To the design office,

We build inspection cells for machine shops and need a six-axis robot arm with a structured-light scanner on its flange. At present our customers carry parts to a measuring room; the cell is to measure them beside the machine. We expect to sell 150 a year, and can pay about 18,000 euros for arm and scanner without the control cabinet.

The flange must carry 7 kg, scanner included, with starts of up to 1 g. The common centre of mass may lie 60 mm ahead of the flange and 100 mm to its side. The wrist centre must reach 900 mm from the base axis. The base must turn through 300° in all, and make a half turn in 2 s with the arm stretched and loaded. Repeatability must be within ±0.05 mm. Parts stand 200 to 350 mm in front of the scanner. We want to roll the scanner a full circle about the flange axis at any wrist angle.

The room is at 5 to 40 °C, with dust and coolant mist, and may drift by 10 °C between calibrations. The arm itself must meet IP54. No cable may hang loose outside. The cell is fenced.

Our plinths are 400 mm square, with free space behind for plugs. Each has eight M12 threads at (±155, ±118) and (±118, ±155) mm from the base axis, and two 8 mm dowels at (140, 140) and (-140, -140). Our hoist lifts 70 kg. The tool face must follow ISO 9409-1-31.5-4-M5, since we sometimes fit other tools. Our cabinet holds the drives and the stop circuit, and supplies 220 V single phase, 2.4 kW.

You are a special-machine builder, so please plan for your own shop: no single tool above 8,000 euros, and assembly by two fitters with hand tools and a press.

The designer's answer:

## What the load asks of each axis

The worst case is the arm stretched level with 7 kg on the flange. I estimate upper arm, elbow, forearm and wrist at 5.7, 11, 4.7 and 2.2 kg, drives included. About J2 that gives (5.7×0.20 + 11×0.44 + 4.7×0.72 + 2.2×0.86 + 7×1.03) × 9.81 = 181 N m. A 1 g start doubles it.

For J1 the stretched arm has an inertia of about 23 kg m². A half turn in 2 s needs 3.14 rad/s², so 72 N m. A sideways 1 g start, with the load 1.2 m out, needs 8.2 rad/s², so about 190 N m.

| Axis | Needed, steady / 1 g start, N m | Drive, rated / peak, N m | Motor and ratio |
|---|---|---|---|
| J1 | 72 for the half turn / 190 | 134 / 304 | 750 W, 80:1 |
| J2 | 181 / 362 | 215 / 459 | 750 W, 120:1 |
| J3 | 72 / 144 | 95 / 204 | 400 W, 100:1 |
| J4 | 15 / 30 | 34 / 56 | 200 W, belt 30:48, then 50:1 |
| J5 | 15 / 30 | 27 / 37 | 200 W, belt 48:48, then 100:1 |
| J6 | 7 / 14 | 11 / 23 | 100 W, 50:1 |

The motors add up to 2,400 W, which is the whole supply, so the controller limits their joint output to 1,800 W. With about a fifth lost in drives and motors that draws 1,800 / 0.8 = 2,250 W, and brakes, encoders and scanner take about 90 W more. J1's bearing also carries the tilting moment. The 30.6 kg beyond the shoulder sits another 170 mm out, so a 1 g start gives 2 × (18.5 + 30.6×0.17) × 9.81 = 465 N m. The turret's own weight adds about 20, and 580 is allowed.

## Choosing the layout

| Question | Chosen | Rejected, and why |
|---|---|---|
| Reducers | Strain wave units with crossed roller bearings | Planetary: one arcminute of backlash is 0.29 mm at 1 m, and we have 0.05 |
| Upper arm | One plate-like link on one side | A fork: it would have to span the 258 mm shoulder drive and need a second bearing in line |
| J5 drive | Motor inside the forearm, with a belt | Motor on the J5 axis: its 98 mm length outside the 62 mm half-width reaches 160 mm; belt and cover reach 77 |
| Cables at J1 | A loop rolling in a trough round the drive | Through the centre: motor shaft and hub fill that bore |
| Scanner line at J6 | Slip ring | Twisted cable: 360° at 350° per metre needs about 1 m, and the wrist has a tenth of that |
| Scanner position | Beside the flange, looking 35° outward | Straight ahead: it sweeps about 350 mm round the wrist, against about 300 |

The links are 400 mm from shoulder to elbow and 400 mm along the forearm, which lies 135 mm above the elbow axis. With the shoulder 170 mm ahead of the base axis, the reach is 170 + 400 + √(400² + 135²) = 992 mm.

## Drives that fitters can build on the bench

J1, J2, J3 and J6 are cartridges. A turned cup centres the motor on the reducer. A keyed hub is screwed to the reducer's input and slides on the motor shaft, 1.5 mm clear of its shoulder, so neither set of bearings loads the other. J1's motor lifts out through a 160 × 104 mm opening in the turret's slope. Slots in the plates of the belt motors give 5 mm for tension.

The outputs of J1 and J2 each hold by twelve M5 screws of class 12.9. At 10.9 kN each and a friction of 0.15 on a 36 mm radius they carry 706 N m, above J2's peak of 459. A head presses on only 33 mm², so 330 MPa, twice the casting's yield of 165. A 3 mm steel ring under the heads spreads that load; J3 has one too.

## Stopping the arm when control fails

Polyurethane rollers on turret and elbow meet the upper arm's flanks 2° past the limits of J2 and J3. J2's forward stop has a lever of only 41 mm. Peak torque plus about 140 N m of weight in that pose gives 599 / 0.041 = 15 kN, so a tapered pad inside the turret wall ties that boss to the shoulder barrel. J1 has a lug and a bumper. J4 to J6 are limited by the controller alone. The 15 kN is a push from rest. At J1's top speed of 360°/s the stretched arm brings ½ × 23 × 6.28² = 454 J. The wall of J1's bumper can give 5.5 mm at most, so the mean force would be at least 454 / 0.0055 = 83 kN, more than its M10 screw can hold. J1's stop therefore misses a full-speed hit. Stroke, buffers and seats have to be worked out for it on J1 to J3, and may grow heavier.

## Materials and processes for 150 a year

The 8,000 euro limit allows patterns and core boxes, but no casting dies or injection moulds for pieces of this size. Aluminium keeps the arm within the hoist's 70 kg.

| Pieces | Material | Process | What it asks of the shape |
|---|---|---|---|
| Base, turret, upper arm, elbow, forearm, wrist, their cast covers | A356, T6 | Sand casting, milled | 1.2° draft, walls about 5 mm, 2.5 mm stock on machined faces |
| Lids, plates, camera seats | 5052 | Laser | Flat, 2 to 8 mm |
| Adapter cups, collar, trunnion, wrist cap, cable sleeve | 6061 | Turning | Fits that must run true cut in one chucking |
| Scanner mount | 6061 | Milling, turning | Dowelled joints |
| Input hubs, tool flange | C45 | Turning | Broached keyways in the hubs |
| Clamp rings | C45 | Laser | Flat |
| Motor plates, cable brackets | S235 | Laser, brackets folded | One bend |
| Hub covers, scanner shells | PA12 | Powder printing | Skins of 2.5 to 3 mm, no tool |
| Optical plate | Stainless 430 | Laser, drilled in one jig | Flat, 4 mm |
| Dust seals of J1 to J3 | Felt | Laser | Flat, 6 mm |
| Trigger board | FR4 | Etched, placed | Flat, 1.6 mm |

The upper arm is 49 mm thick and about 140 mm wide at its waist. Two webs rise from each hub's boss to the full height, because sideways bending comes in there.

## Keeping the cameras in place

Projector and cameras stand on one plate. The camera pods are 178 mm apart; over 10 °C aluminium would grow by 178 × 23×10⁻⁶ × 10 = 0.041 mm, and this steel by about 0.019. Each pod toes in by 15°, so the views cross 271 mm ahead of the projector window. Dowels at the mount's joints bring the head back close to its place when it comes off. Those at the post's foot are only 11 mm apart, so each 0.01 mm of play turns it by 0.01 / 11 = 0.9 mrad, about 0.2 mm at the part, and the head must be calibrated again.

## Cables inside the arm

J1's loop bends at about 36 mm radius. At J2 and J3 the cables swing under domed covers. They twist through J4 by 160° over 465 mm and through J5 by 120° over 375 mm, so by 345° per metre at most. Clips or ties grip them on each side of these joints. Only the slip ring's two short leads lie outside, and each is clipped to the link it moves with.

Oiled felt rings close J1 to J3, and a lip seal closes J4. J5's reducer output and the gap in the wrist cap at J6 have no seal in the model yet, and each needs one. Lids and covers close on sealant.

## Bought parts

Motors with brakes and absolute encoders, reducers, belts, pulleys, slip ring, projector, cameras, lenses, connectors, rubber seals and the reference plate for thermal drift are all bought.

## Order of assembly and service

1. Build the cartridges on the bench.
2. Fit J1 and J2 to the turret, set it on the base and screw the output from below.
3. Add upper arm, elbow, forearm and wrist.
4. Draw the cables in singly, clip them, test the earth chain and close the covers.
5. Build the scanner on its plate, focus the lenses, fit their hoods, bolt it on and calibrate it.

Cables can be renewed with the joints in place. Each stop roller comes off with one screw.

## Check against the brief

| Target | Verdict |
|---|---|
| 7 kg, 1 g starts | Torque met by calculation on every axis, and J1's tilting moment too; the moments on the other bearings are still to be checked. The head with its mount, about 3.6 kg, loads J6 with about 5 N m |
| Reach 900 mm | Met: 992 mm |
| Base turn 300° | Met: 340° |
| Half turn in 2 s | Met by calculation: 72 of 134 N m |
| ±0.05 mm | To be tested; missed over a 10 °C drift, as below |
| Parts at 200 to 350 mm | Views cross at 271 mm; depth of focus to be tested |
| Full roll at any wrist angle | Missed: J6 turns ±360°, but the head clears the forearm only near a straight wrist. To ask the buyer: is that enough, or should the head stand straight ahead, with a sweep of about 350 mm and its clearance still to be worked out? |
| IP54, 5 to 40 °C | To be tested on the arm, once J5 and J6 have their seals. The scanner is fan-cooled through open slots and is not IP54, so it draws in coolant mist. It needs a filter at the inlet or a closed head cooled through its walls; which of them is still to be worked out |
| 10 °C drift | Steel plate limits it in the head; to be tested. The arm misses: at full reach its flange, 120 mm past the wrist centre and 452 mm up, shifts by √((992 + 120)² + 452²) × 23×10⁻⁶ × 10 = 0.28 mm. Even 1 °C is 0.028 mm, and the motors warm the arm too, so before each part the scanner measures a fixed reference in the cell and the controller corrects the arm by it, which takes some measuring time. The reference is to come with the arm, but isn't modelled yet: a steel plate with three matt ceramic balls 60 mm apart, to be screwed to the parts' fixture. Over 10 °C it grows by only 60 × 11×10⁻⁶ × 10 = 0.007 mm. Whether ±0.05 mm then holds is to be tested |
| No loose cable | Met |
| Plinth | Met: foot 360 mm square, with the given holes; the rear box and its sockets reach 90 mm past the plinth, into the free space |
| Tool face | Met with the slip ring off. With it on, the ring stands 12.5 mm proud of the face, its lugs more, and a tool needs a 40 mm neck to pass through |
| Supply | Met only while the controller holds the motors to 1,800 W together, which draws about 2,340 W in all; all six motors at full output would, with their losses, draw more than 2.4 kW |
| 70 kg | Estimated at 54 to 61 kg; to be weighed |
| 8,000 euros a tool | Not costed; no dies or moulds. Patterns and core boxes have to be quoted before release |
| Two fitters | Bench-built cartridges serve it; time to be tested |
| 18,000 euros | Not costed. Sand castings, laser-cut plates, catalogue drives and printed shells serve it, but all parts and the fitters' hours have still to be priced |

Weak spots:

- The head hangs back beside the wrist, which also ends J5 at 45° upward. That stays open until the buyer has answered.
- The one-sided arm twists. I estimate 1.9 mrad at the elbow at J1's peak torque, about 1 mm at the flange, so scans are taken at standstill.
- Stop rollers must be renewed after a hit at full speed. J1's stop doesn't hold one, and whether the seats of J2 and J3 do is still to be worked out.
- Nothing senses contact, so the arm depends on the fence. The arm's instructions therefore require a two-channel switch on the gate, wired into the cabinet's stop circuit, which takes away the drives' torque and lets the brakes close. For setting work inside they require a three-position enabling switch in the same circuit, which stands in for the gate's switch only while it is held in its middle position, and the controller then holds flange and head to 250 mm/s at most. Both are to be tested in each cell before the arm first runs there.

Open points, not yet in the model that follows:

- Holding up its release: stops of J1 to J3 for a full-speed hit, seals at J5 and J6, the scanner's protection from mist, and the reference plate.
- Waiting for the buyer's answer: the place of the head.

design.py (build123d, millimetres) builds the pieces and their assembly, and ends with product, the parts list, where each made piece names the folder of its shop programs. Part 1 of 5:

FILE: design.py
"""Six-axis robot arm with a structured-light scanner on its flange. The arm looks along -x; its upper arm stands on +y."""

import math
from collections import defaultdict, namedtuple
from functools import cache

from build123d import *


# ---- Axes and pose
SHOULDER_X, SHOULDER_Z = -170, 452
UPPER_ARM, ELBOW_RISE, FOREARM, WRIST = 400, 135, 400, 120
LEAN, WRIST_BEND, TOOL_TURN = 29, 100, 20  # upper arm back from upright, flange down from the forearm, flange turned
J1_LIMIT, J4_LIMIT, J5_LIMIT, J6_LIMIT = 170, 160, 120, 360
J2_BACK, J2_FORWARD = 70, 135  # from upright
J3_DOWN, J3_UP = 80, 95  # from square to the upper arm
OVERRUN = 2  # from the controller's limit to the stop

# ---- Shop sizes
DRAFT, STOCK, WALL, BLEND = 1.2, 2.5, 5, 4  # castings
PLAY, SPIGOT_PLAY, LEAD = 0.04, 0.12, 0.5  # spigots that enter a casting have more play
PRESS, SEAL_PRESS = 0.02, 0.3  # the bearing's outer ring, the sleeve and the dowels; the rubber rim of the shaft seal
PITCH = {3: 0.5, 4: 0.7, 5: 0.8, 6: 1, 8: 1.25, 10: 1.5, 12: 1.75, 16: 1.5, 18: 1.5, 25.4: 25.4 / 32, 30.5: 0.5}
CLEAR = {3: 3.4, 4: 4.5, 5: 5.5, 6: 6.6, 10: 11, 12: 13.5}
HEAD = {3: 5.5, 4: 7, 5: 8.5, 6: 10, 10: 16, 12: 18}
DRILL_POINT = 0.3  # in diameters
EDGE_BREAK = 0.4  # on the cut edges that a hand or a cable meets, by chamfer mill or by tumbling
PILOT = 3  # depth of the recess that centres a link on a reducer's output
MARK_D, MARK_DEPTH = 3, 2  # a pair of gauge holes on each axis lines up at its zero
JACK = 4  # tapped holes by which screws lift a flush lid off its sealant

# ---- Drives
Gear = namedtuple("Gear", "od flange pcd n m body depth out_z bore shaft out_d out_pcd out_n out_m in_d in_pcd in_m in_z cup_od cup_flange motor_z hub_flange pin")
G32 = Gear(147, 11, 132, 12, 5, 115, 32.5, 25, 36, 44, 97, 72, 12, 5, 54, 45, 4, 39.5, 121, 5, 53, 5, 90)
G25 = Gear(115, 9, 102, 12, 4, 90, 27.5, 21, 29, 35, 76, 57, 12, 4, 42, 35.5, 3, 33.5, 94, 5, 45, 3, 240)
G20 = Gear(95, 8, 84, 12, 3, 74, 25.5, 19, 21, 26, 62, 46, 8, 4, 34, 27.5, 3, 31.5, 78, 5, 49.5, 3, 90)
G17 = Gear(74, 7, 66, 8, 3, 58, 3, 20, 21, 26, 50, 40, 8, 3, 34, 27.5, 3, 9, 58, 7, 18.5, 3, 0)
GEAR_SIZES = {G32: 32, G25: 25, G20: 20, G17: 17}
OUT_THREAD, IN_THREAD, INPUT_COLLAR = 10, 6.5, 3
DIAMOND_PINS = {5: 16, 4: 12, 3: 8}  # diameter and length; the relieved half of each stands in a reducer or the tool flange, beside the pilot that centres it
DIAMOND_WAIST, DIAMOND_ANGLE, DIAMOND_PLAY = 0.75, 60, 0.02  # across the relief, in diameters; between its flats; off its lands
PORT_PLUGS = {5: "M5x6", 4: "M4x5"}  # fill and drain plugs in the outputs of J1 to J3
CLAMP_RING_W, CLAMP_RING_T = 14, 3  # steel under the heads of the output screws of J1 to J3
Motor = namedtuple("Motor", "watts frame pilot pcd m flange length shaft shaft_len shoulder key key_high end_m grams")
M750 = Motor(750, 80, 70, 90, 6, 9, 140, 19, 35, 8.5, 6, 2.5, 6, 2800)
M400 = Motor(400, 60, 50, 70, 5, 8, 118, 14, 30, 8.5, 5, 2, 5, 1450)
M200 = Motor(200, 60, 50, 70, 5, 6.5, 98, 11, 30, 2.5, 4, 1.5, 4, 1100)
M100 = Motor(100, 40, 30, 46, 4, 5, 96, 8, 25, 6.5, 3, 1.2, 3, 620)
BRAKE_FROM, ENCODER_FROM = 0.55, 0.8  # shares of a motor's length
PLUG, PLUG_OUT, PLUG_LEN = 7, 5, 12
HUB_FLOAT = 1.5  # between an input hub and the motor shaft's shoulder: motor and reducer each keep their own axial place
MOTOR_SCREWS, HUB_SCREWS = {M750: "M6x20", M400: "M5x20", M200: "M5x12", M100: "M4x12"}, {4: "M4x10", 3: "M3x8"}
RING_CORD, GROOVE_W, GROOVE_DEPTH, GROOVE_Z = 1.5, 2, 1.2, -2.5
BELT_PITCH, BELT_W, REDUCER_TEETH = 3, 9, 48  # HTD 3M
Belt = namedtuple("Belt", "teeth motor_teeth middle")  # middle: from the motor's flange
BELTS = {"J4": Belt(75, 30, 15.5), "J5": Belt(130, 48, 18)}
BELT_LAND, BELT_BACK, TOOTH_GAP, TOOTH_DEPTH = 0.38, 0.8, 1.9, 1.28
PULLEY_W, PULLEY_PILOT, PULLEY_RIM, PULLEY_CHEEK, PULLEY_HUB, PULLEY_HUB_L = 13, 4, 2.5, 1.3, 21, 6
MOTOR_PLATE_T, MOTOR_PLATE_R, TENSION, J4_OPENING = 6, 7, 5, 46
WASHER_BORE, WASHER_OD, WASHER_T = 4.3, 9, 0.8  # ISO 7089 M4; they bridge the motor plates' slots
J4_CUP_BORE, J4_WINDOW, J4_WINDOW_Z = 54, 46, -26
J4_PLATE_SCREWS = [(x, s * y) for x, y in ((0, 33), (-24, 22.5)) for s in (1, -1)]
J5_PLATE_SCREWS = [(x, s * y) for x, y in ((82.5, 15), (162.5, 23)) for s in (1, -1)]
SLEEVE_OD, SLEEVE_ID, SLEEVE_LEN, SLEEVE_HEAD, SLEEVE_HEAD_T, SLEEVE_GRIP = 20, 18, 66, 36, 2, 10
TONGUE_OD, TONGUE_CUT, TONGUE_FROM, TONGUE_END, TIE_Z = 22, 5, 14, 26, 19  # the strip of tube on the sleeve to which the cables are tied
END_BUSH_OD, END_BUSH_GRIP, END_BUSH_LIP, END_BUSH_PRESS = 26, 5, 4, 0.16  # the bell mouth on the sleeve's other end
TIE_W, TIE_BAND, TIE_HEAD = 4.8, 1.2, (7, 5)
BUMPER_D, BUMPER_H = 22, 27  # J1
Roller = namedtuple("Roller", "d high m spigot foot thread")  # the stops of J2 and J3, which the upper arm's flanks meet
J2_ROLLER, J3_ROLLER, ROLLER_FOOT_T, ROLLER_SUNK = Roller(48, 33, 12, 20, 34, 19), Roller(36, 28, 10, 16, 26, 16), 3, 4
J2_STOPS, J3_STOPS = (56, 168), (60, 60)  # along the arm from the axis: the stop of the forward or downward swing, and the other
STOP_PAD_R, STOP_PAD_T, STOP_PAD_TAPER, STOP_PAD_RISE = 28, 16, 64, 20  # inside the turret's wall; it ties the boss of J2's forward stop to the barrel above it
STOP_LINING_T, STOP_LINING_ENDS = 3.5, (-285, -235)  # the barrel's wall is so much thicker where that stop pulls on it
DUST_SEALS, DUST_SEAL_T = {"J1": (301, 311), "J2": (169, 177), "J3": (129, 137)}, 6  # the grooves of the oiled felt rings, which are squeezed by an eighth across the joints' 2 mm gaps
FELT_SUNK, FELT_WALL, FELT_GRIP = 3.3, 2, 0.3  # a groove's depth and inner wall; how much wider the ring is
CLIPS, CLIP_W, CLIP_T, CLIP_TAB = {"trunk": 17, "arm": 13, "forearm": 13, "wrist": 9, "lead": 6}, 9, 1.2, 7  # each grips its bundle; the forearm's only guides it
J2_WAY, J3_WAY = 300, 90  # where the cables cross the joint, from +x toward +z
BRACKET_T, BRACKET_W, BRACKET_SIDE, BRACKET_SCREWS, BRACKET_TOP, HUB_TIE_Y = 2, 10, 3, (15, 45), 90, 82  # holds them there; its screws lie so many degrees from the way
FLAT_BUNDLE = (10.4, 17)  # the cables' section at those brackets

# ---- Base
FOOT, FOOT_R, FOOT_T, BASE_PARTING = 360, 42, 18, 15
ANCHORS = [(sx * x, sy * y) for x, y in ((155, 118), (118, 155)) for sx in (1, -1) for sy in (1, -1)]
FOOT_DOWELS, FOOT_DOWEL_D = [(140, 140), (-140, -140)], 8  # put the robot back in its place on the floor
DRUM_R, DRUM_TOP = 163.5, 226
BOX_X, BOX_HALF, BOX_TOP = 256, 103, 216
CONE_TOP, CONE_LOW, CONE_T, BOSS_R, BOSS_T, BOSS_ROOM = 198, 134, 7, 54, 13, 46  # the cone that carries J1; its wall is measured upright
J1_OUT_Z, J1_WAY_R, J1_MARK_GAP = 206, 108, 9
INLET_X, INLET_Z, INLET_SPOT, INLET_WALL = 157.8, 164, 46, 5.5  # the bushed hole by which the cables enter the trough
TROUGH_CLIP_AT, TROUGH_CLIP_R, TROUGH_CLIP_Z, TROUGH_BOSS = 40, 118, 163, 14
FLOOR_D, FLOOR_T, FLOOR_SUNK, FLOOR_PCD, FLOOR_OPEN = 300, 2, 4.5, 286, 272
PANEL_Z, PANEL_W, PANEL_H, PANEL_T, PANEL_RIM = 117, 180, 176, 6, 16
SOCKETS, SOCKET_SCREWS, SOCKET_CUT = [(-36, 16), (36, 16)], [(x, y) for x in (-16, 16) for y in (-41.5, 41.5)], (35, 66)  # Han 10 B
LINE_SOCKET, BATTERY_AT, BATTERY_SCREWS, EARTH_AT = (0, -52), (-42, -52), [(-64, -52), (-20, -52)], (48, -52)
LINE_HOLE, BATTERY_HOLE = 16.3, 23
STOP_X, STOP_Z = 177, 219
BASE_EARTH_AT, EARTH_BOSS = (163, 52, 150), 14

# ---- Turret
RING_R, RING_Z, RING_TOP = 160, 228, 266
RING_BEVEL = 0.8  # cast on the ring's lower edge, so that facing leaves it blunt
TURRET_HALF = 77
TURRET_ROWS = [(256, -135, 153), (300, -147, 180), (344, -165, 188), (388, -190, 188), (432, -200, 188), (476, -200, 188), (540, -200, 188)]  # z, front, back
SLOPE, SLOPE_X, SLOPE_Z = 20, 40, 439
BARREL_R, BARREL_BORE, MOUTH_Y, SHOULDER_SEAM = 93.5, 174, 78, -108
LOBE_AT, LOBE_R, LOBE_BLEND = (44, -82), 46, 16  # the bulge of barrel and cover over the motor's leads
OUT_Y, J2_BULKHEAD, J2_WAY_R, J2_WAY_W, J2_WAY_SPAN = 74, 14, 80, 13.5, 14
RIB_X, RIB_T, RIB_TIP, RIB_TOP = -22, 24, -142, 359
LUG_X, LUG_HALF, LUG_Z = -186, 14, (231, 259)
PORT_AT, PORT_W, PORT_H, PORT_T, PORT_SCREWS = (74, 331), 66, 35, 4, [(x, y) for x in (-23, 23) for y in (-7.5, 7.5)]
LID_T, LID_RIM = 3, 13  # the lids lie flush
SIDE_LID, SIDE_LID_AT, SIDE_LID_SUNK = (160, 90), (48, 338), 3.2
MOTOR_LID, MOTOR_LID_AT, MOTOR_LID_SUNK = (186, 130), -11, 4.4  # on the slope; the J1 motor lifts out through it
GUIDE_HOLE, PORT_WALL, TURRET_CLIP_X = 38, 9, 16
J2_MARK_AT, MARK_SETBACK = 225, 8  # from +x toward +z, and from the joint's gap
SHOULDER_COVER_H, SHOULDER_COVER_SIDE, SHOULDER_COVER_CHAMFER, SHOULDER_PCD, SHOULDER_RECESS, SHOULDER_FLOOR = 72, 42, 26, 166, 16, 5
COVER_WALL = 4

# ---- Upper arm
ARM_Y, ARM_PARTING, ARM_BACK, ARM_RECESS = 80, 83, 129, 92
ARM_FLOOR = ARM_RECESS + STOCK
HUB_R, TOP_HUB_R, WAIST_ARC, ARM_EDGE = 94, 72, 2100, 7
GATE_FLAT = 1  # where the gate is milled off
Web = namedtuple("Web", "x thick start full end")  # a pair rises from each hub's boss to the arm's full height, and runs on into it
Hub = namedtuple("Hub", "z toward radius gear cover opening slot_in slot_out beyond lane web clip")
LOW_HUB = Hub(0, 1, HUB_R, G32, 162, 138, 61, 82, 19, 71.5, Web(44, 12, -18, 48, 130), 130)
TOP_HUB = Hub(UPPER_ARM, -1, TOP_HUB_R, G25, 122, 98, 44.5, 63, 22, 54, Web(35, 10, -8, 40, 100), 125)
FLOOR_RUN, FLOOR_TAPER = 8, 60  # the floor beyond a hub's opening
SLOT_CORNER, HUB_DOME, HUB_DOME_SLOPE = 6.5, 15, 6
LIP_SPAN, LIP_DEEP, LIP_GAP = 64, 6.5, 1.2  # the covers' lip
ARM_EARTH_AT = (-24, 52)

# ---- Elbow, about J3
ELBOW_FRONT, ELBOW_BACK, ELBOW_HALF, ELBOW_HIGH, ELBOW_CHAMFER = -131, 88, 70, 61.5, 13
NOSE_R, NOSE_BACK, NOSE_BORE = 60, -114, 97
KEEL_HALF, KEEL = 42, [(-90, 84), (-75, -6), (-58, -30), (60, 14), (91.5, 28), (91.5, 84)]
ELBOW_R, ELBOW_BORE, ELBOW_SEAM, J3_BULKHEAD, J3_WAY_R = 73, 133, -58, 12, 62
PADS, PAD_L, PAD_W, PAD_TOP = (-66, 46), 24, 46, 208
J4_SEAT_X, J4_BULKHEAD = -99, 10
ELBOW_COVER_H, ELBOW_COVER_SIDE, ELBOW_COVER_CHAMFER, ELBOW_PCD, ELBOW_RECESS, ELBOW_FLOOR = 77, 65, 12, 128, 12, 42
ELBOW_LID_T, ELBOW_LID_SCREWS = 6, [(s * y, z) for y, z in ((50, 176), (50, 96), (20, 38)) for s in (1, -1)]
BREATHER_AT, BREATHER_D, BREATHER_H, BREATHER_M = (-34, 148), 36, 16, 16
ZERO_X, ZERO_Y, ZERO_SIZE, ZERO_T = -70.5, 61, 30, 6
J3_MARK_Z, J4_MARK_X, ELBOW_CLIP_Z, ELBOW_EARTH_AT = 9, -124, 110, (66, 37, 173)
COLLAR_T, COLLAR_PCD, SEAL_SHAFT, SEAL_OD, SEAL_W, SEAL_Z = 13, 105, 72, 86, 7, 9
WEAR_T, WEAR_L, WEAR_PRESS, SEAL_LEAD = 0.28, 19, 0.08, 2.6  # the steel sleeve on which the seal runs, and the spigot's 30 degree lead-in

# ---- Forearm, about J5
CHEEK_R, SIDE_HIGH, SIDE_END, SIDE_Y, FORK_HALF, FORK_DEPTH, CHEEK_Y = 46, 43, 177, 62, 33, 72, 41
HUMP_ROWS = [(52, 44, 41, 12), (86, 45, 45, 14), (120, 46, 46, 16), (154, 46, 48, 19), (188, 45, 51, 23), (206, 39, 47, 24), (224, 30, 36, 22)]  # x, half width, half height, corner
TAPER_ROWS = [(SIDE_END - 1, 62.5, 42.5, 5), (SIDE_END + 8, 59, 42.4, 10), (SIDE_END + 24, 45, 41, 25), (SIDE_END + 38, 36, 36, 30)]
NECK_R, NECK_END, NECK_FLOOR, NECK_ROOM, NECK_BORE, ACCESS_D = 43, 254.5, 12, 55, 32, 56
FORK_RELIEF, FORK_RELIEF_Z = 5, 37  # chamfers on the fork's root, which clear the wrist's nose past its overrun
J5_LEDGE_Y, J5_WINDOW = 40, (123.5, 70, 65)
FOREARM_CLIP_X, FOREARM_CLIP_Y, FOREARM_EARTH_Z, J5_MARK_Y, BELT_RELIEF, BELT_RELIEF_DEPTH = 58, 46, -15, (38, 26.5), 56, 3.5
SIDE_SCREWS = [(-41.5, 0), (84, 37), (84, -37), (170.5, 37), (170.5, -37)]
SIDE_COVER_T, KEYHOLE_H, KEYHOLE_R, KEYHOLE_HALF, KEYHOLE_END, KEYHOLE_SLOPE = 6, 9, 34, 25, 150, 7

# ---- Wrist, about J5 with z toward the flange
WRIST_R, WRIST_HALF, WRIST_NECK, WRIST_ROOM = 44, 31, 36, 22
WRIST_RIDGE = [(9.5, -38), (-30, -61), (-53.5, -26), (-WRIST_NECK, 24)]
WRIST_NOSE_D, WRIST_NOSE_Z, J6_SEAT_Z, WRIST_WEB, WRIST_SPOT = 78, 69, 86, 4.5, 47
OUTLET_TILT, OUTLET_OUT, OUTLET_Y, OUTLET_WALL, OUTLET_SPOT, OUTLET_TURN = 75, 42, 10, 8, 24, 24  # the scanner's socket
LEAD_PAD_TILT, LEAD_PAD_OUT, LEAD_PAD_AT, LEAD_PAD_W = 60, 59.5, (-21, 14), 28  # the seat of the clip beside it
HATCH_TILT, HATCH_OUT, HATCH_AT, HATCH = -71, 43.5, -14, (34, 37)  # the opening over the J6 motor's plugs
WRIST_LID, WRIST_LID_SCREWS, WRIST_CLIP_AT, WRIST_EARTH_AT = (52, 46), [(x, y) for x in (-21, 21) for y in (-18, 18)], (10, -2), (-12, 10)
EARTH_LUG, EARTH_LUG_AT = (14, 21), (-13.5, 15)  # a full wall of it stays beside the milled hatch
BEARING_D, BEARING_PITCH, BEARING_OD, BEARING_W, BEARING_FLOAT, TRUNNION_BORE, TRUNNION_FLANGE = 40, 46, 52, 7, 0.5, 30, 4
CAP_H, CAP_FLOOR = 18, 4
FLANGE_OD, FLANGE_T, FLANGE_FLOOR, FLANGE_MARK_R = 56, 8, 4, 24.5
TOOL_RIM, TOOL_PCD, TOOL_RECESS, TOOL_RECESS_DEPTH, TOOL_DOWEL = 40, 31.5, 20, 6, 5  # ISO 9409-1-31.5-4-M5

# ---- Mount, about the flange's face
ANGLE_X, ANGLE_HALF, ANGLE_T, ANGLE_LEG, ANGLE_SPIGOT, ANGLE_NECK = 44, 24, 12, 45, 4, 13  # its neck passes through the slip ring
SLIP_BORE, SLIP_ROTOR, SLIP_H, SLIP_FOOT, SLIP_GAP = 41, 57.4, 21, 14, 0.5  # the slip ring, from the top of the wrist cap
SLIP_LEAD_AT, SLIP_LEAD_R, SLIP_LUG = 38, 42.5, 9  # where its fixed lead leaves, in the corner between the nose and the fork's sweep
DISC_R, DISC_T, DISC_WEB, DISC_RIM, DISC_Z, DISC_TOP = 76, 12, 5, 10, -17, -50
NOTCH_HALF, NOTCH_Z, NOTCH_BAY, NOTCH_CORNER = 34, 12, 23, 4.5  # the disc keeps clear of the fixed lead, and passes the turning one
POST_L, POST_W, POST_Z, POST_WINDOW, POST_CLIP_AT = 40, 38, 33, (52, 22), (2, -82)
POST_FOOT_SCREWS, POST_TOP_SCREWS = [(y, z) for y in (-12, 12) for z in (30, 39.5)], [(x, y) for x in (-13, 13) for y in (-12, 12)]
MOUNT_DOWEL, POST_FOOT_DOWELS, POST_TOP_DOWELS = 4, [(0, 29), (0, 40)], [(-13, 0), (13, 0)]  # keep the scanner's calibration to the flange
SCANNER_TILT, SCANNER_OUT, SCANNER_BACK = 35, 150, -159  # the rear edge of the lid's top

# ---- Scanner, on top of its optical plate with x toward the work
PLATE_T, SHELL_H, SCANNER_H, SKIN = 4, 61, 73, 2.5
SHELL_PLAN = [(-6, 56), (200, 49), (212, 37)]
LID_PLAN = [(0, 44), (186, 36.5), (188, 35)]
LID_LAND = 1.5  # the upright rim in which the lid's slopes end
LID_SCREWS = [(x, s * y) for x, y in ((54, 47.5), (158, 44)) for s in (1, -1)]
SHELL_SCREWS = [(x, s * y) for x, y in ((4, 48), (196, 41)) for s in (1, -1)]
SIDE_RECESS, VENT_PANEL, DUCT = (60, 184, 5, 50, 5), (12, 50, 22, 54, 1), (62, 106, 34)  # x, x, z, z, depth; x, x, height
POD_AT, POD_TOE, POD_L, POD_HALF, POD_H, POD_CHAMFER, POD_TAIL = (151, 89), 15, 142, 26, 46, 5, 36
POD_SLOTS, POD_SIDE_SLOTS, POD_SLOT_FIRST, POD_SLOT_PITCH, POD_SLOT_W = 16, 9, -24, 7, 3
POD_WAY_X = POD_SLOT_FIRST - 7.5 * POD_SLOT_PITCH
POD_SEAM, SEAM_GAP, POD_SIDE_SEAM = -19, 0.3, (-98, 12, 32)  # between hood and pod; x, z, z of the short one behind the ribs
HOOD_SCREWS, POD_SCREWS = [(-8, 19), (-8, -19)], [(-41.5, 21), (-41.5, -21), (-133, 0)]
HOOD_D, HOOD_L, OPTIC_Z = 44, 50, 23
CAMERA, CAMERA_L, CAMERA_X, SEAT_T, CAMERA_SCREWS = 30, 42, -20, 8, [(x, y) for x in (-28, -54) for y in (-10, 10)]
LENS_D, LENS_L, C_MOUNT, FILTER_THREAD = 34, 56, 25.4, 30.5
PROJECTOR, PROJECTOR_X, PROJECTOR_FEET, PROJECTOR_Z = (90, 62, 42), 115, 6, 26
PROJECTOR_SCREWS = [(x, y) for x in (76, 154) for y in (-26, 26)]
SINK_X, SINK_BASE, SINK_SCREWS, FAN, FAN_T, FAN_HOLES = (36, 70), 5, [(y, z) for y in (-25, 25) for z in (-14, 14)], 40, 10, 32
INLET_END, INLET_HALF, INLET_H = 42, 21.6, 48.6  # the duct from the rear grille round fan and heat sink
SWITCH, SWITCH_X, SWITCH_EAR, SWITCH_SCREWS = (42, 44, 12), 25, 2, [(25, -27), (25, 27)]
WINDOW_D, WINDOW_T, HEAD_SOCKET = 38, 1.5, (18, 38)
BOARD_L, BOARD_W, BOARD_T, BOARD_HOLES, STANDOFF = 80, 56, 1.6, [(x, y) for x in (-35, 35) for y in (-23, 23)], 6
BOARD_PLUGS = {"line": (-33, 8), "fan": (-33, -8), "right camera": (-14, 22), "left camera": (-14, -22), "projector": (33, -10), "switch": (2, -22)}
TAPPING_PILOT = 2.3

UP, DOWN = (Align.CENTER, Align.CENTER, Align.MIN), (Align.CENTER, Align.CENTER, Align.MAX)
CUT, KEEP = Mode.SUBTRACT, Mode.INTERSECT
X, Y, Z = Vector(1, 0, 0), Vector(0, 1, 0), Vector(0, 0, 1)


def sin(degrees):
    return math.sin(math.radians(degrees))


def cos(degrees):
    return math.cos(math.radians(degrees))


def tan(degrees):
    return math.tan(math.radians(degrees))


def facing(normal, x=0.0, y=0.0, z=0.0):
    """A plane through x, y, z that looks along a main axis. Its own x is the piece's x, or its y on a plane across x."""
    return Plane(origin=(x, y, z), x_dir=Y if abs(normal.X) else X, z_dir=normal)


def leaning(angle, out, along=0.0, y=0.0):
    """A plane that looks out from the y axis, at an angle from +z toward +x."""
    return Plane(Rot(0, angle, 0) * Pos(along, y, out))


def circle_of(pcd, n, start=None):
    """Points of a bolt circle; they straddle the x axis unless start is given."""
    start = 180 / n if start is None else start
    return [(pcd / 2 * cos(start + k * 360 / n), pcd / 2 * sin(start + k * 360 / n)) for k in range(n)]


def polar(radius, *angles):
    return [(radius * cos(a), radius * sin(a)) for a in angles]


def belt_centres(belt):
    """Distance between the pulleys that a belt spans."""
    span = (belt.teeth - (REDUCER_TEETH + belt.motor_teeth) / 2) * BELT_PITCH / 2
    step = (REDUCER_TEETH - belt.motor_teeth) * BELT_PITCH / (2 * math.pi)
    return (span + math.sqrt(span**2 - 2 * step**2)) / 2


def clip_reach(bore):
    """From a cable clip's loop to its screw."""
    return bore / 2 + CLIP_TAB


J4_CENTRES, J5_CENTRES = belt_centres(BELTS["J4"]), belt_centres(BELTS["J5"])

# ---- Machined features: face looks out of the metal. A hole with a thread as deep as itself is tapped through; a pointed one ends in the drill's cone.
Holes = namedtuple("Holes", "face points d depth thread pointed", defaults=[0, False])
Seat = namedtuple("Seat", "face d depth lead", defaults=[LEAD])


def rod(face, d, start, end, mode=Mode.ADD):
    """A cylinder on the face's axis."""
    with Locations(face.offset(min(start, end))):
        Cylinder(d / 2, abs(end - start), align=UP, mode=mode)


def drill(*groups):
    for holes in groups:
        drilled = holes.d - (PITCH[holes.d] if holes.thread else 0)
        with Locations(holes.face.offset(1)), Locations(*holes.points):
            Cylinder(holes.d / 2, (holes.thread or holes.depth) + 1, align=DOWN, mode=CUT)
            if 0 < holes.thread < holes.depth:
                Cylinder(drilled / 2, holes.depth + 1, align=DOWN, mode=CUT)
            if holes.pointed:
                with Locations((0, 0, -holes.depth - 1)):
                    Cone(0, drilled / 2, DRILL_POINT * drilled, align=DOWN, mode=CUT)


def sink(*seats):
    """Bores and recesses, each with its lead-in."""
    for seat in seats:
        rod(seat.face, seat.d, STOCK + 4, -seat.depth, CUT)
        if seat.lead:
            with Locations(seat.face):
                Cone(seat.d / 2 - 0.1, seat.d / 2 + seat.lead, seat.lead + 0.1, align=DOWN, mode=CUT)


def skim(face, d):
    """Takes the casting's stock off a face, within a circle."""
    rod(face, d, 0, STOCK + 8, CUT)


def countersink(face, points, m):
    with Locations(face), Locations(*points):
        Cone(CLEAR[m] / 2 - 0.1, 1.14 * m, 1.14 * m - CLEAR[m] / 2 + 0.1, align=DOWN, mode=CUT)


def mark(face, at=(0, 0)):
    return Holes(face, [at], MARK_D, MARK_DEPTH, pointed=True)


def flange_dowel(g, face, depth, press=PRESS):
    """Hole for the one dowel that clocks a reducer's flange, which its spigot centres; the face looks the way its output does."""
    return Holes(face, polar(g.pcd / 2, g.pin), g.m - press, depth)


def output_dowel(g, face, depth, press=PRESS):
    """Hole for the dowel that clocks a link on a reducer's output."""
    return Holes(face, polar(g.out_pcd / 2, 180), g.out_m - press, depth)


def oil_ports(g):
    return polar(g.out_pcd / 2, 90, 270)


def output_holes(g, face, depth):
    """For the screws of J1, J2 or J3, and the ways to the reducer's two plugs."""
    return Holes(face, circle_of(g.out_pcd, g.out_n) + oil_ports(g), CLEAR[g.out_m], depth)


def seal_mouth(axis):
    """The bore of the ledge that holds a dust seal's groove."""
    return DUST_SEALS[axis][0] - 2 * FELT_WALL


def seal_groove(axis, face):
    inner, outer = (d / 2 for d in DUST_SEALS[axis])
    turn([(inner, 1), (outer, 1), (outer, -FELT_SUNK), (inner, -FELT_SUNK)], about(face), CUT)


def earth_hole(face, at=(0, 0)):
    """For a casting's own earth screw; its seat is masked for painting."""
    return Holes(face, [at], 4, 9, 7.5, pointed=True)


def flank_centre():
    """Centre of the arc of the upper arm's flank on +x, as x and z."""
    low, top = WAIST_ARC + HUB_R, WAIST_ARC + TOP_HUB_R
    z = (low**2 - top**2 + UPPER_ARM**2) / (2 * UPPER_ARM)
    return Vector(math.sqrt(low**2 - z**2), z)


def stop_seats(hub, roller, mouth, alongs, *tilts):
    """Faces on which a joint's two rollers stand: each touches a flank of the upper arm when that has run just past a limit."""
    seats, centre = [], flank_centre()
    for along, tilt, side in zip(alongs, tilts, (-1, 1)):
        across = centre.X - math.sqrt((WAIST_ARC - roller.d / 2) ** 2 - (hub.z + hub.toward * along - centre.Y) ** 2)
        seats.append(facing(Y, *mouth.origin + Vector(side * across, 0, hub.toward * along).rotate(Axis.Y, tilt + math.copysign(OVERRUN, tilt))))
    return seats


def stop_features(roller, face):
    """The counterbore that takes a roller's spigot, and the thread of its screw."""
    return Seat(face, roller.spigot, ROLLER_SUNK), Holes(face.offset(-ROLLER_SUNK), [(0, 0)], roller.m, roller.thread + 12, roller.thread + 7, pointed=True)


def stop_boss(roller, face, deep=None, mode=Mode.ADD):
    """Cast with stock on its face."""
    high = STOCK + (deep or ROLLER_SUNK + roller.thread)
    with Locations(face.offset(STOCK)):
        Cone(roller.foot / 2 + high * tan(2 * DRAFT), roller.foot / 2, high, align=DOWN, mode=mode)


def machine_stops(roller, faces):
    for face in faces:
        rod(face, roller.foot + 4, 0, STOCK + 1, CUT)
        sink(stop_features(roller, face)[0])
        drill(stop_features(roller, face)[1])


def outline(points, radius=0.0, plane=Plane.XY):
    """A closed polygon as a face; radius rounds every corner, or each by the third number of its point."""
    anticlockwise = sum(a[0] * b[1] - a[1] * b[0] for a, b in zip(points, [*points[1:], points[0]])) > 0
    face = Face(Wire.make_polygon([(p[0], p[1], 0) for p in (points if anticlockwise else points[::-1])]))
    for p in points:
        if r := p[2] if len(p) > 2 else radius:
            face = face.fillet_2d(r, [face.vertices().sort_by_distance((p[0], p[1], 0))[0]])
    return plane * (face if face.normal_at().Z > 0 else -face)


def mirrored(half):
    """The whole of an outline that is symmetric about its x axis."""
    return [*half, *[(p[0], -p[1], *p[2:]) for p in half[::-1] if p[1]]]


def turn(profile, plane=Plane.XZ, mode=Mode.ADD):
    """Revolves (radius, height) points about the plane's y axis."""
    revolve(outline(profile, plane=plane), Axis(plane.origin, plane.y_dir), mode=mode)


def about(face):
    """The plane in which a profile is drawn to be turned about the face's axis."""
    return Plane(origin=face.origin, x_dir=face.x_dir, z_dir=-face.y_dir)


def drafted(face, half, mode=Mode.ADD):
    """Extrudes a face on the parting to both sides, with draft."""
    extrude(face, half, both=True, taper=DRAFT, mode=mode)


def rounded_box(half_w, half_h, corner, plane):
    """A section with draft on its sides from the plane's x axis."""
    lean = half_w - half_h * tan(2 * DRAFT)
    return outline(mirrored([(half_w, 0, 0), (lean, half_h, corner), (-lean, half_h, corner), (-half_w, 0, 0)]), plane=plane)


# ================================================================ Base
BASE_UNDER, BASE_TOP, BASE_REAR = facing(-Z), facing(Z, z=DRUM_TOP), facing(X, BOX_X, z=PANEL_Z)
BASE_BOSS, BASE_BOSS_UNDER, STOP_PAD = facing(Z, z=J1_OUT_Z + PILOT), facing(-Z, z=J1_OUT_Z - BOSS_T), facing(Z, STOP_X, z=STOP_Z)
FLOOR_SEAT, J1_PILOT = Seat(BASE_UNDER, FLOOR_D + 1, FLOOR_SUNK), Seat(BASE_BOSS, G32.out_d, PILOT)
ANCHOR_HOLES = Holes(BASE_UNDER, ANCHORS, CLEAR[12], FOOT_T + 1)
FLOOR_HOLES = Holes(BASE_UNDER.offset(-FLOOR_SUNK), circle_of(FLOOR_PCD, 6), 4, 8, 8)
J1_OUT_HOLES, J1_OUT_DOWEL = output_holes(G32, BASE_BOSS.offset(-PILOT), BOSS_T + 1), output_dowel(G32, BASE_BOSS.offset(-PILOT), BOSS_T + 1)
FOOT_DOWEL_HOLES, J1_MOUTH = Holes(facing(-Z), [(x, -y) for x, y in FOOT_DOWELS], FOOT_DOWEL_D, 12, pointed=True), Seat(BASE_TOP, seal_mouth("J1"), 10, 0)
BASE_EARTH_HOLE = earth_hole(facing(X, *BASE_EARTH_AT))
INLET_FACE = facing(X, INLET_X, z=INLET_Z)
INLET_SEATS = Seat(INLET_FACE.offset(4), INLET_SPOT, 4, 0), Seat(INLET_FACE, GUIDE_HOLE, 7, 0)
TROUGH_PAD = facing(Z, *polar(TROUGH_CLIP_R, TROUGH_CLIP_AT)[0], TROUGH_CLIP_Z)
TROUGH_CLIP_HOLE = Holes(TROUGH_PAD, [(0, 0)], 4, 10.5, 9)
STOP_HOLE = Holes(STOP_PAD, [(0, 0)], 10, 24, 24)
PANEL_SCREWS = [(x * (PANEL_W / 2 - 8), y * (PANEL_H / 2 - 8)) for x in (-1, 1) for y in (-1, 0, 1)]
PANEL_HOLES = Holes(BASE_REAR, PANEL_SCREWS, 4, 12, 12)


def drum_r(z):
    return DRUM_R - (z - BASE_PARTING) * tan(DRAFT)


BASE_MARK = mark(facing(Y, y=drum_r(DRUM_TOP + 1 - J1_MARK_GAP), z=DRUM_TOP + 1 - J1_MARK_GAP))


def arc_slot(face, radius, width, start, end):
    """A curved slot on a face, between the centres of its round ends."""
    with BuildSketch(face) as slot:
        SlotArc(Edge.make_three_point_arc(*[(radius * cos(a), radius * sin(a)) for a in (start, (start + end) / 2, end)]), width)
    return slot.sketch


def sector(face, inner, outer, start, end, corner=0.0):
    """A piece of a ring on a face, with radial ends."""
    with BuildSketch(face) as piece:
        with BuildLine():
            outside = ThreePointArc(*polar(outer, start, (start + end) / 2, end))
            inside = ThreePointArc(*polar(inner, end, (start + end) / 2, start))
            Line(outside @ 1, inside @ 0)
            Line(inside @ 1, outside @ 0)
        make_face()
        if corner:
            fillet(piece.vertices(), corner)
    return piece.sketch


@cache
def base_skin():
    """The base as cast, parted at the foot."""
    parting, top, boss_top = Plane.XY.offset(BASE_PARTING), DRUM_TOP + STOCK, J1_OUT_Z + PILOT + STOCK
    with BuildPart() as skin:
        with BuildSketch(parting) as plan:
            Circle(DRUM_R)
            with Locations((0, 0)):
                Rectangle(BOX_X + 5.9, 2 * BOX_HALF, align=(Align.MIN, Align.CENTER))
            fillet(plan.vertices().filter_by(lambda v: v.X > 50), 11)
        extrude(amount=BOX_TOP - BASE_PARTING, taper=DRAFT)
        fillet(skin.edges().group_by(Axis.Z)[-1], 4)
        turn([(0, BOX_TOP - 8), (drum_r(BOX_TOP - 8), BOX_TOP - 8), (drum_r(top), top), (0, top)])
        with BuildSketch(parting) as foot:
            RectangleRounded(FOOT, FOOT, FOOT_R)
        extrude(amount=-BASE_PARTING - STOCK, taper=DRAFT)
        extrude(foot.sketch, FOOT_T - BASE_PARTING, taper=35)
        with BuildSketch(Plane.XZ):  # blend of the drum into the foot
            with Locations((DRUM_R - 2, FOOT_T - 1)):
                Rectangle(7.8, 6.8, align=Align.MIN)
            with Locations((DRUM_R + 5.9, FOOT_T + 6)):
                Circle(6.05, mode=CUT)
        revolve(axis=Axis.Z)
        with Locations((STOP_X, 0, BOX_TOP - 2)):
            Cone(16, 15, STOP_Z + STOCK - BOX_TOP + 2, align=UP)
        turn([(0, top + 1), (BOSS_R - 3, top + 1), (BOSS_R - 4, boss_top), (0, boss_top)], mode=CUT)
    return skin.part


@cache
def base_trough():
    """The cored ring in which the cables swing, under the ledge of the dust seal."""
    top, boss_top, ledge = DRUM_TOP + STOCK + 4, J1_OUT_Z + PILOT + STOCK, J1_MOUTH.d / 2 - STOCK
    with BuildPart() as trough:
        turn([(BOSS_R - 6, top), (ledge, top), (ledge, DRUM_TOP - 5), (drum_r(DRUM_TOP - 13) - WALL, DRUM_TOP - 13), (drum_r(CONE_LOW) - WALL, CONE_LOW, 4), (BOSS_R + 0.4, CONE_TOP, 4), (BOSS_R, boss_top), (BOSS_R - 6, boss_top)])
        with Locations(TROUGH_PAD.offset(STOCK)):
            Cone(TROUGH_BOSS / 2 + 1, TROUGH_BOSS / 2, 14, align=DOWN, mode=CUT)
        with Locations((INLET_X - INLET_WALL, 0, INLET_Z + INLET_SPOT / 2)):  # flat for the guide bush
            Box(2 * INLET_WALL, INLET_SPOT, 2 * INLET_SPOT, align=(Align.MIN, Align.CENTER, Align.MAX), mode=CUT)
    return trough.part


@cache
def base_room():
    under = CONE_LOW - CONE_T
    with BuildPart() as room:
        with BuildSketch(Plane.XY.offset(BASE_PARTING + WALL + 1)):
            with Locations((100, 0)):
                RectangleRounded(BOX_X - 7 - 100, 2 * (BOX_HALF - WALL), 8, align=(Align.MIN, Align.CENTER))
        extrude(amount=BOX_TOP - BASE_PARTING - 2 * WALL - 1, taper=DRAFT)
        rod(Plane.XY, 2 * drum_r(under), under, DRUM_TOP, CUT)
        with Locations((STOP_X - 3, 0, STOP_Z - STOP_HOLE.depth + 1)):
            Cone(15, 17, 20, align=UP, mode=CUT)
        boss = J1_OUT_Z - BOSS_T - STOCK
        turn([(0, -8), (FLOOR_OPEN / 2 + 0.4, -8), (FLOOR_OPEN / 2, 12), (drum_r(12) - WALL, 12, 4), (drum_r(under) - WALL, under, 4), (BOSS_ROOM + 1, boss, 1.5), (0, boss)])
        with BuildSketch(BASE_REAR.offset(-16)):
            RectangleRounded(PANEL_W - 2 * PANEL_RIM, PANEL_H - 2 * PANEL_RIM, 10)
        extrude(amount=26)
        with Locations(BASE_EARTH_HOLE.face):
            Cone(EARTH_BOSS / 2 + 1, EARTH_BOSS / 2, 16, align=DOWN, mode=CUT)
    return room.part


@cache
def make_base():
    with BuildPart() as base:
        add(base_skin())
        add(base_room(), mode=CUT)
        add(base_trough(), mode=CUT)
        skim(BASE_UNDER, 2 * FOOT)
        skim(BASE_TOP, FOOT)
        skim(BASE_REAR, FOOT)
        skim(BASE_BOSS, 2 * BOSS_R + 8)
        skim(BASE_BOSS_UNDER, 2 * BOSS_ROOM)
        rod(STOP_PAD, 34, 0, STOCK + 1, CUT)
        skim(TROUGH_PAD, TROUGH_BOSS + 2)
        sink(FLOOR_SEAT, J1_PILOT, J1_MOUTH, *INLET_SEATS)
        seal_groove("J1", BASE_TOP)
        drill(ANCHOR_HOLES, FOOT_DOWEL_HOLES, FLOOR_HOLES, J1_OUT_HOLES, J1_OUT_DOWEL, TROUGH_CLIP_HOLE, STOP_HOLE, PANEL_HOLES, BASE_EARTH_HOLE, BASE_MARK)
    return base.part


@cache
def make_floor_plate():
    with BuildPart() as plate:
        Cylinder(FLOOR_D / 2, FLOOR_T, align=UP)
        with Locations(*FLOOR_HOLES.points):
            Hole(CLEAR[4] / 2)
    return plate.part


PANEL_FRONT = facing(Z, z=PANEL_T)
SOCKET_HOLES = [(x + u, y + v) for x, y in SOCKETS for u, v in SOCKET_SCREWS]
PANEL_THREADS = Holes(PANEL_FRONT, SOCKET_HOLES + BATTERY_SCREWS + [EARTH_AT], 4, PANEL_T, PANEL_T)


@cache
def make_connector_plate():
    with BuildPart() as plate:
        with BuildSketch():
            RectangleRounded(PANEL_W, PANEL_H, 8)
            with Locations(*SOCKETS):
                RectangleRounded(*SOCKET_CUT, 3, mode=CUT)
            with Locations(*PANEL_SCREWS):
                Circle(CLEAR[4] / 2, mode=CUT)
        extrude(amount=PANEL_T)
        drill(PANEL_THREADS, Holes(PANEL_FRONT, [LINE_SOCKET], LINE_HOLE, PANEL_T), Holes(PANEL_FRONT, [BATTERY_AT], BATTERY_HOLE, PANEL_T))
    return plate.part


# ================================================================ Turret
J1_SEAT_Z, J2_SEAT_Y, J3_SEAT_Y = J1_OUT_Z + G32.out_z, OUT_Y - G32.out_z, OUT_Y - G25.out_z
SHOULDER = facing(Y, SHOULDER_X, z=SHOULDER_Z)
TURRET_UNDER, J1_FACE = facing(-Z, z=RING_Z), facing(-Z, z=J1_SEAT_Z + G32.cup_flange)
J2_MOUTH, J2_FACE, SHOULDER_RIM = SHOULDER.offset(MOUTH_Y), SHOULDER.offset(J2_SEAT_Y - G32.cup_flange), facing(-Y, SHOULDER_X, SHOULDER_SEAM, SHOULDER_Z)
PORT_FACE = facing(-Y, PORT_AT[0], -TURRET_HALF - 0.5, PORT_AT[1])
SLOPE_FACE = Plane(origin=(SLOPE_X, 0, SLOPE_Z), x_dir=(cos(SLOPE), 0, -sin(SLOPE)), z_dir=(sin(SLOPE), 0, cos(SLOPE)))
SIDE_LID_SEAT, MOTOR_LID_SEAT = facing(Y, SIDE_LID_AT[0], TURRET_HALF - SIDE_LID_SUNK, SIDE_LID_AT[1]), Plane(SLOPE_FACE.location * Pos(MOTOR_LID_AT, 0, -MOTOR_LID_SUNK))
TURRET_LIDS = [(SIDE_LID, SIDE_LID_SEAT, SIDE_LID_SUNK), (MOTOR_LID, MOTOR_LID_SEAT, MOTOR_LID_SUNK)]
TURRET_DECK, TURRET_FLOOR = RING_TOP - 9, RING_TOP - 3.5
J1_BORE, J2_BORE = Seat(J1_FACE, G32.cup_od, 30), Seat(J2_FACE, G32.cup_od, J2_BULKHEAD + 1)
J2_CHAMBER = Seat(J2_MOUTH, seal_mouth("J2"), MOUTH_Y - J2_FACE.origin.Y, 0)
J2_STOP_SEATS = stop_seats(LOW_HUB, J2_ROLLER, J2_MOUTH, J2_STOPS, -J2_FORWARD, J2_BACK)
STOP_PAD_FACE = facing(Y, *J2_STOP_SEATS[0].origin + Z * STOP_PAD_RISE)
GUIDE_BORE = Seat(facing(-Z, J1_WAY_R, z=TURRET_DECK), GUIDE_HOLE, 10, 0)
J1_HOLES = Holes(J1_FACE, circle_of(G32.pcd, G32.n), G32.m, 15, 11)
J2_HOLES = Holes(J2_FACE, circle_of(G32.pcd, G32.n), G32.m, J2_BULKHEAD + 1, J2_BULKHEAD + 1)
J1_DOWEL, J2_DOWEL = flange_dowel(G32, J1_FACE, 10), flange_dowel(G32, J2_FACE, J2_BULKHEAD + 1)
SHOULDER_HOLES = Holes(SHOULDER_RIM, circle_of(SHOULDER_PCD, 4, 0), 5, 16, 13)
PORT_HOLES, PORT_BORE = Holes(PORT_FACE, PORT_SCREWS, 4, 10, 10), Holes(PORT_FACE, [(0, 0)], 20, 10)
TURRET_INNER_HOLES = Holes(PORT_FACE, [(TURRET_CLIP_X, 0), (-TURRET_CLIP_X, 0)], 4, PORT_WALL + 1, PORT_WALL + 1)  # for the cable clip and the earth screw
RIB_HOLE = Holes(facing(Z, RIB_X, RIB_TIP + 12, RIB_TOP - 1), [(0, 0)], 6, 16, 12)
J2_WAY_ENDS = (-J2_WAY - J2_WAY_SPAN, -J2_WAY + J2_WAY_SPAN)


def j2_mark(centre, radius, y):
    out = Vector(cos(J2_MARK_AT), 0, sin(J2_MARK_AT))
    return mark(Plane(origin=Vector(centre) + out * radius + Y * y, x_dir=Y, z_dir=out))


TURRET_MARKS = mark(facing(Y, y=RING_R, z=RING_Z - 1 + J1_MARK_GAP)), j2_mark(SHOULDER.origin, BARREL_R - (MOUTH_Y - MARK_SETBACK) * tan(DRAFT), MOUTH_Y - MARK_SETBACK)


def turret_section(z, front, back, inset):
    half = TURRET_HALF - inset
    with BuildSketch(Plane.XY.offset(z)) as section:
        with BuildLine():
            nose = ThreePointArc((front + inset + 22, half), (front + inset, 0), (front + inset + 22, -half))
            tail = ThreePointArc((back - inset - 14, -half), (back - inset, 0), (back - inset - 14, half))
            Line(nose @ 1, tail @ 0)
            Line(tail @ 1, nose @ 0)
        make_face()
        fillet(section.vertices(), 20 - inset)
    return section.sketch.face()


def shoulder_section(plane, inset):
    """Barrel and lobe, as seen from the cover's side."""
    big, small, lobe = BARREL_R - inset, LOBE_R - inset, Vector(LOBE_AT)
    to_big, to_small = BARREL_R + LOBE_BLEND, LOBE_R + LOBE_BLEND
    back = lobe.normalized().rotate(Axis.Z, math.degrees(math.acos((big - small) / lobe.length)))
    blend = lobe.normalized().rotate(Axis.Z, -math.degrees(math.acos((to_big**2 + lobe.length**2 - to_small**2) / (2 * to_big * lobe.length)))) * to_big
    with BuildSketch(plane) as section:
        with BuildLine():
            barrel = ThreePointArc(back * big, (-big, 0), blend.normalized() * big)
            hollow = TangentArc(barrel @ 1, lobe + (blend - lobe).normalized() * small, tangent=barrel % 1)
            bulge = TangentArc(hollow @ 1, lobe + back * small, tangent=hollow % 1)
            Line(bulge @ 1, barrel @ 0)
        make_face()
    return section.sketch.face()


def under_slope(drop):
    """All that lies under the turret's sloping back, which falls away from the parting."""
    top = [(x, SLOPE_Z - drop - (x - SLOPE_X) * tan(SLOPE)) for x in (240, -220)]
    drafted(outline([(-220, 200), (240, 200), *top], plane=Plane.XZ), TURRET_HALF + 5, KEEP)

@cache
def turret_skin():
    """The turret as cast, parted on y = 0."""
    with BuildPart() as tower:
        loft([turret_section(*row, 0) for row in TURRET_ROWS])
        under_slope(0)
        fillet([e for e in tower.edges() if all(abs(SLOPE_FACE.to_local_coords(e @ t).Z) < 3 for t in (0, 0.5, 1)) and abs((e @ 0.5).Y) > 1], 8)
    with BuildPart() as skin:
        turn([(0, RING_Z - 8), (RING_R - 2 * RING_BEVEL, RING_Z - 8), (RING_R - 2 * RING_BEVEL, RING_Z - RING_BEVEL), (RING_R, RING_Z + RING_BEVEL), (RING_R, RING_TOP - 4), (RING_R - 5, RING_TOP + 2), (0, RING_TOP + 2)])
        drafted(outline([(-200, RING_Z - 5.5), (200, RING_Z - 5.5), (200, RING_TOP + 1), (-200, RING_TOP + 1)], plane=Plane.XZ), RING_R + 5, KEEP)
        add(tower.part)
        fillet(skin.edges(Select.NEW).filter_by(lambda e: (e @ 0.5).X < RING_R - 24), BLEND / 2)
        reach = -SHOULDER_SEAM + STOCK
        loft([shoulder_section(facing(-Y, SHOULDER_X, -y, SHOULDER_Z), y * tan(DRAFT)) for y in (0, reach)])
        turn([(0, 0), (BARREL_R, 0), (BARREL_R - (MOUTH_Y + STOCK) * tan(DRAFT), MOUTH_Y + STOCK), (0, MOUTH_Y + STOCK)], about(SHOULDER))
        with BuildSketch(facing(-Y, RIB_X, -TURRET_HALF + 3, (RIB_TOP + TURRET_DECK + 3) / 2)):  # the upright rib
            Rectangle(RIB_T, RIB_TOP - TURRET_DECK - 3)
        extrude(amount=-RIB_TIP - TURRET_HALF + 3, taper=DRAFT)
        with BuildSketch(Plane.XY.offset(TURRET_DECK)):
            with Locations((RIB_X, RIB_TIP)):
                Rectangle(RIB_T + 2, 2 * 10.5)
                with Locations((0, 10.7)):
                    Circle(10.7, mode=CUT)
        nose = extrude(amount=RIB_TOP, mode=Mode.PRIVATE)
        add(nose.split(Plane.XY.offset(RING_TOP - 1.6)), mode=CUT)
        drafted(outline([(LUG_X, LUG_Z[0], 3), (-RING_R + 3, LUG_Z[0], 0), (-RING_R + 3, LUG_Z[1], 0), (LUG_X, LUG_Z[1], 3)], plane=Plane.XZ), LUG_HALF)
        fillet(skin.edges(Select.NEW), BLEND / 2)
        with BuildSketch(PORT_FACE.offset(-2)):
            RectangleRounded(PORT_W + 5, PORT_H + 5, 7.5)
        extrude(amount=2 + STOCK, taper=45)
        stop_boss(J2_ROLLER, J2_STOP_SEATS[0], MOUTH_Y / 2)
        stop_boss(J2_ROLLER, J2_STOP_SEATS[1])
    return skin.part


@cache
def turret_room():
    bulkhead = J2_FACE.origin.Y - J2_BULKHEAD
    with BuildPart() as room:
        loft([turret_section(*row, WALL) for row in TURRET_ROWS])
        under_slope(WALL + 1.5)
        split(bisect_by=Plane.XY.offset(TURRET_FLOOR))
        rod(SHOULDER, BARREL_BORE + 2 * WALL, bulkhead, MOUTH_Y + 10, CUT)
        with BuildSketch(PORT_FACE):
            RectangleRounded(PORT_W, PORT_H, 5)
        extrude(amount=-PORT_WALL, mode=CUT)
        for face in J2_STOP_SEATS:
            stop_boss(J2_ROLLER, face, mode=CUT)
        turn([(0, 0), (STOP_PAD_R + STOP_PAD_TAPER, 0), (STOP_PAD_R, -STOP_PAD_T), (0, -STOP_PAD_T)], about(STOP_PAD_FACE), CUT)
        extrude(lid_shape(SIDE_LID, 2, SIDE_LID_SEAT), -6, mode=CUT)
        extrude(lid_shape((MOTOR_LID[0], 2 * TURRET_HALF + 16), 2, MOTOR_LID_SEAT.offset(2)), -6, mode=CUT)
        inner, rim, ledge = BARREL_R - WALL - 1.8, SHOULDER_PCD / 2 - 7, J2_CHAMBER.d / 2 - STOCK
        turn([(0, SHOULDER_SEAM - 8), (rim, SHOULDER_SEAM - 8), (rim, SHOULDER_SEAM + 19), (inner, SHOULDER_SEAM + 25), (inner + 1.5, 0), (inner + 1, bulkhead, 3), (G32.cup_od / 2 - STOCK, bulkhead),
              (G32.cup_od / 2 - STOCK, bulkhead + J2_BULKHEAD + STOCK), (BARREL_BORE / 2, bulkhead + J2_BULKHEAD + STOCK, 3), (BARREL_BORE / 2, MOUTH_Y - 9), (ledge, MOUTH_Y - 2), (ledge, MOUTH_Y + 8), (0, MOUTH_Y + 8)], about(SHOULDER))
        extrude(arc_slot(J2_FACE, BARREL_BORE / 2, 2 * STOP_LINING_T, *STOP_LINING_ENDS), J2_CHAMBER.depth, mode=CUT)
        extrude(arc_slot(J2_FACE.offset(STOCK + 4), J2_WAY_R, J2_WAY_W, *J2_WAY_ENDS), -J2_BULKHEAD - STOCK - 8)  # the cables' way
        with BuildSketch(facing(-Y, SHOULDER_X + LOBE_AT[0], -20, SHOULDER_Z + LOBE_AT[1])):
            Circle(LOBE_R - WALL - 3)
        extrude(amount=-SHOULDER_SEAM - 12, taper=DRAFT)
        pad, bore, land = G32.od / 2 + 2, G32.cup_od / 2 - STOCK, seal_mouth("J1") / 2
        turn([(0, RING_Z - 10), (land, RING_Z - 10), (land, RING_Z + 3), (RING_R - WALL - 0.3, RING_Z + 8), (RING_R - WALL - 1, TURRET_DECK, 4), (pad + 1, TURRET_DECK, 4), (pad, J1_FACE.origin.Z - STOCK), (bore, J1_FACE.origin.Z - STOCK), (bore, TURRET_FLOOR + 5), (0, TURRET_FLOOR + 5)])
        for (long, wide), seat, sunk in TURRET_LIDS:
            with BuildSketch(seat.offset(-9)):
                RectangleRounded(long - 2 * LID_RIM, wide - 2 * LID_RIM, 6)
            extrude(amount=sunk + 14)
    return room.part


def lid_shape(size, gap=0.0, plane=Plane.XY):
    return outline([(x * (size[0] / 2 + gap), y * (size[1] / 2 + gap)) for x, y in ((1, 1), (-1, 1), (-1, -1), (1, -1))], 8 + gap, plane)


def lid_screws(size):
    return [(x * (size[0] / 2 - 7), y * (size[1] / 2 - 7)) for x in (-1, 0, 1) for y in (-1, 1)]


def lid_holes(size, seat):
    return Holes(seat, lid_screws(size), 3, 7, 7)


def jack_holes(span):
    return Holes(facing(Z, z=LID_T), circle_of(span, 2, 0), JACK, LID_T, LID_T)


@cache
def make_turret():
    with BuildPart() as turret:
        add(turret_skin())
        add(turret_room(), mode=CUT)
        skim(TURRET_UNDER, 2 * RING_R + 10)
        skim(J1_FACE, G32.od + 12)
        rod(J2_MOUTH, 2 * BARREL_R + 4, 0, STOCK + 1, CUT)
        rod(SHOULDER_RIM, 2 * BARREL_R + 4, 0, STOCK + 1, CUT)
        rod(facing(-Y, SHOULDER_X + LOBE_AT[0], SHOULDER_SEAM, SHOULDER_Z + LOBE_AT[1]), 3 * LOBE_R, 0, STOCK + 1, CUT)
        with BuildSketch(PORT_FACE):
            Rectangle(PORT_W + 6, PORT_H + 6)
        extrude(amount=STOCK + 1, mode=CUT)
        sink(J1_BORE, J2_CHAMBER, J2_BORE, GUIDE_BORE)
        seal_groove("J2", J2_MOUTH)
        machine_stops(J2_ROLLER, J2_STOP_SEATS)
        for size, seat, sunk in TURRET_LIDS:
            extrude(lid_shape(size, 0.4, seat), sunk + 1, mode=CUT)
            drill(lid_holes(size, seat))
        drill(J1_HOLES, J1_DOWEL, J2_HOLES, J2_DOWEL, SHOULDER_HOLES, PORT_HOLES, PORT_BORE, TURRET_INNER_HOLES, RIB_HOLE, *TURRET_MARKS)
    return turret.part


@cache
def make_lid(size):
    with BuildPart() as lid:
        extrude(lid_shape(size), LID_T)
        with Locations(*lid_screws(size)):
            Hole(CLEAR[3] / 2)
        countersink(facing(Z, z=LID_T), lid_screws(size), 3)
        drill(jack_holes(size[0] - LID_RIM))
    return lid.part


def make_turret_lid():
    return make_lid(SIDE_LID)


def make_motor_lid():
    return make_lid(MOTOR_LID)


@cache
def make_port_plate():
    with BuildPart() as plate:
        with BuildSketch():
            RectangleRounded(PORT_W, PORT_H, 5)
            with Locations(*PORT_SCREWS):
                Circle(CLEAR[4] / 2, mode=CUT)
        extrude(amount=PORT_T)
    return plate.part


# ================================================================ Motor covers, on their joint faces
Cover = namedtuple("Cover", "section high side chamfer pcd recess floor m")


def elbow_section(plane, inset):
    return plane * Face(Wire.make_circle(ELBOW_R + ELBOW_SEAM * tan(DRAFT) - inset))


def shoulder_cover_section(plane, inset):
    return shoulder_section(plane, inset - SHOULDER_SEAM * tan(DRAFT))


SHOULDER_COVER = Cover(shoulder_cover_section, SHOULDER_COVER_H, SHOULDER_COVER_SIDE, SHOULDER_COVER_CHAMFER, SHOULDER_PCD, SHOULDER_RECESS, SHOULDER_FLOOR, 5)
ELBOW_COVER = Cover(elbow_section, ELBOW_COVER_H, ELBOW_COVER_SIDE, ELBOW_COVER_CHAMFER, ELBOW_PCD, ELBOW_RECESS, ELBOW_FLOOR, 4)
RECESS_RUN = 30


def cover_rows(c, *steps):
    return [c.section(Plane.XY.offset(z), inset + z * tan(DRAFT)) for z, inset in steps]


@cache
def cover_skin(c):
    with BuildPart() as skin:
        loft(cover_rows(c, (-STOCK, 0), (c.side, 0), (c.high, c.chamfer)), ruled=True)
        fillet([e for e in skin.edges() if abs((e @ 0).Z - (e @ 0.5).Z) < 0.01 and (e @ 0).Z > 1], 4)
    return skin.part


@cache
def cover_room(c):
    with BuildPart() as room:
        loft(cover_rows(c, (-STOCK - 1, COVER_WALL), (c.side - 1.6, COVER_WALL + 0.5), (c.high - COVER_WALL, c.chamfer + 2)), ruled=True)
        with BuildSketch(Plane.XY.offset(c.high)):  # metal round the screws' recesses
            with PolarLocations(c.pcd / 2 + RECESS_RUN / 2, 4):
                SlotCenterToCenter(RECESS_RUN, c.recess + 2 * COVER_WALL + 2.5)
        extrude(amount=-c.high - STOCK - 2, taper=DRAFT, mode=CUT)
    return room.part


@cache
def make_cover(c):
    with BuildPart() as cover:
        add(cover_skin(c))
        add(cover_room(c), mode=CUT)
        split(bisect_by=Plane.XY)
        with BuildSketch(Plane.XY.offset(c.floor)):
            with PolarLocations(c.pcd / 2 + RECESS_RUN / 2, 4):
                SlotCenterToCenter(RECESS_RUN, c.recess)
        extrude(amount=c.high, mode=CUT)
        with PolarLocations(c.pcd / 2, 4):
            Hole(CLEAR[c.m] / 2)
    return cover.part


def make_shoulder_cover():
    return make_cover(SHOULDER_COVER)


def make_elbow_cover():
    return make_cover(ELBOW_COVER)
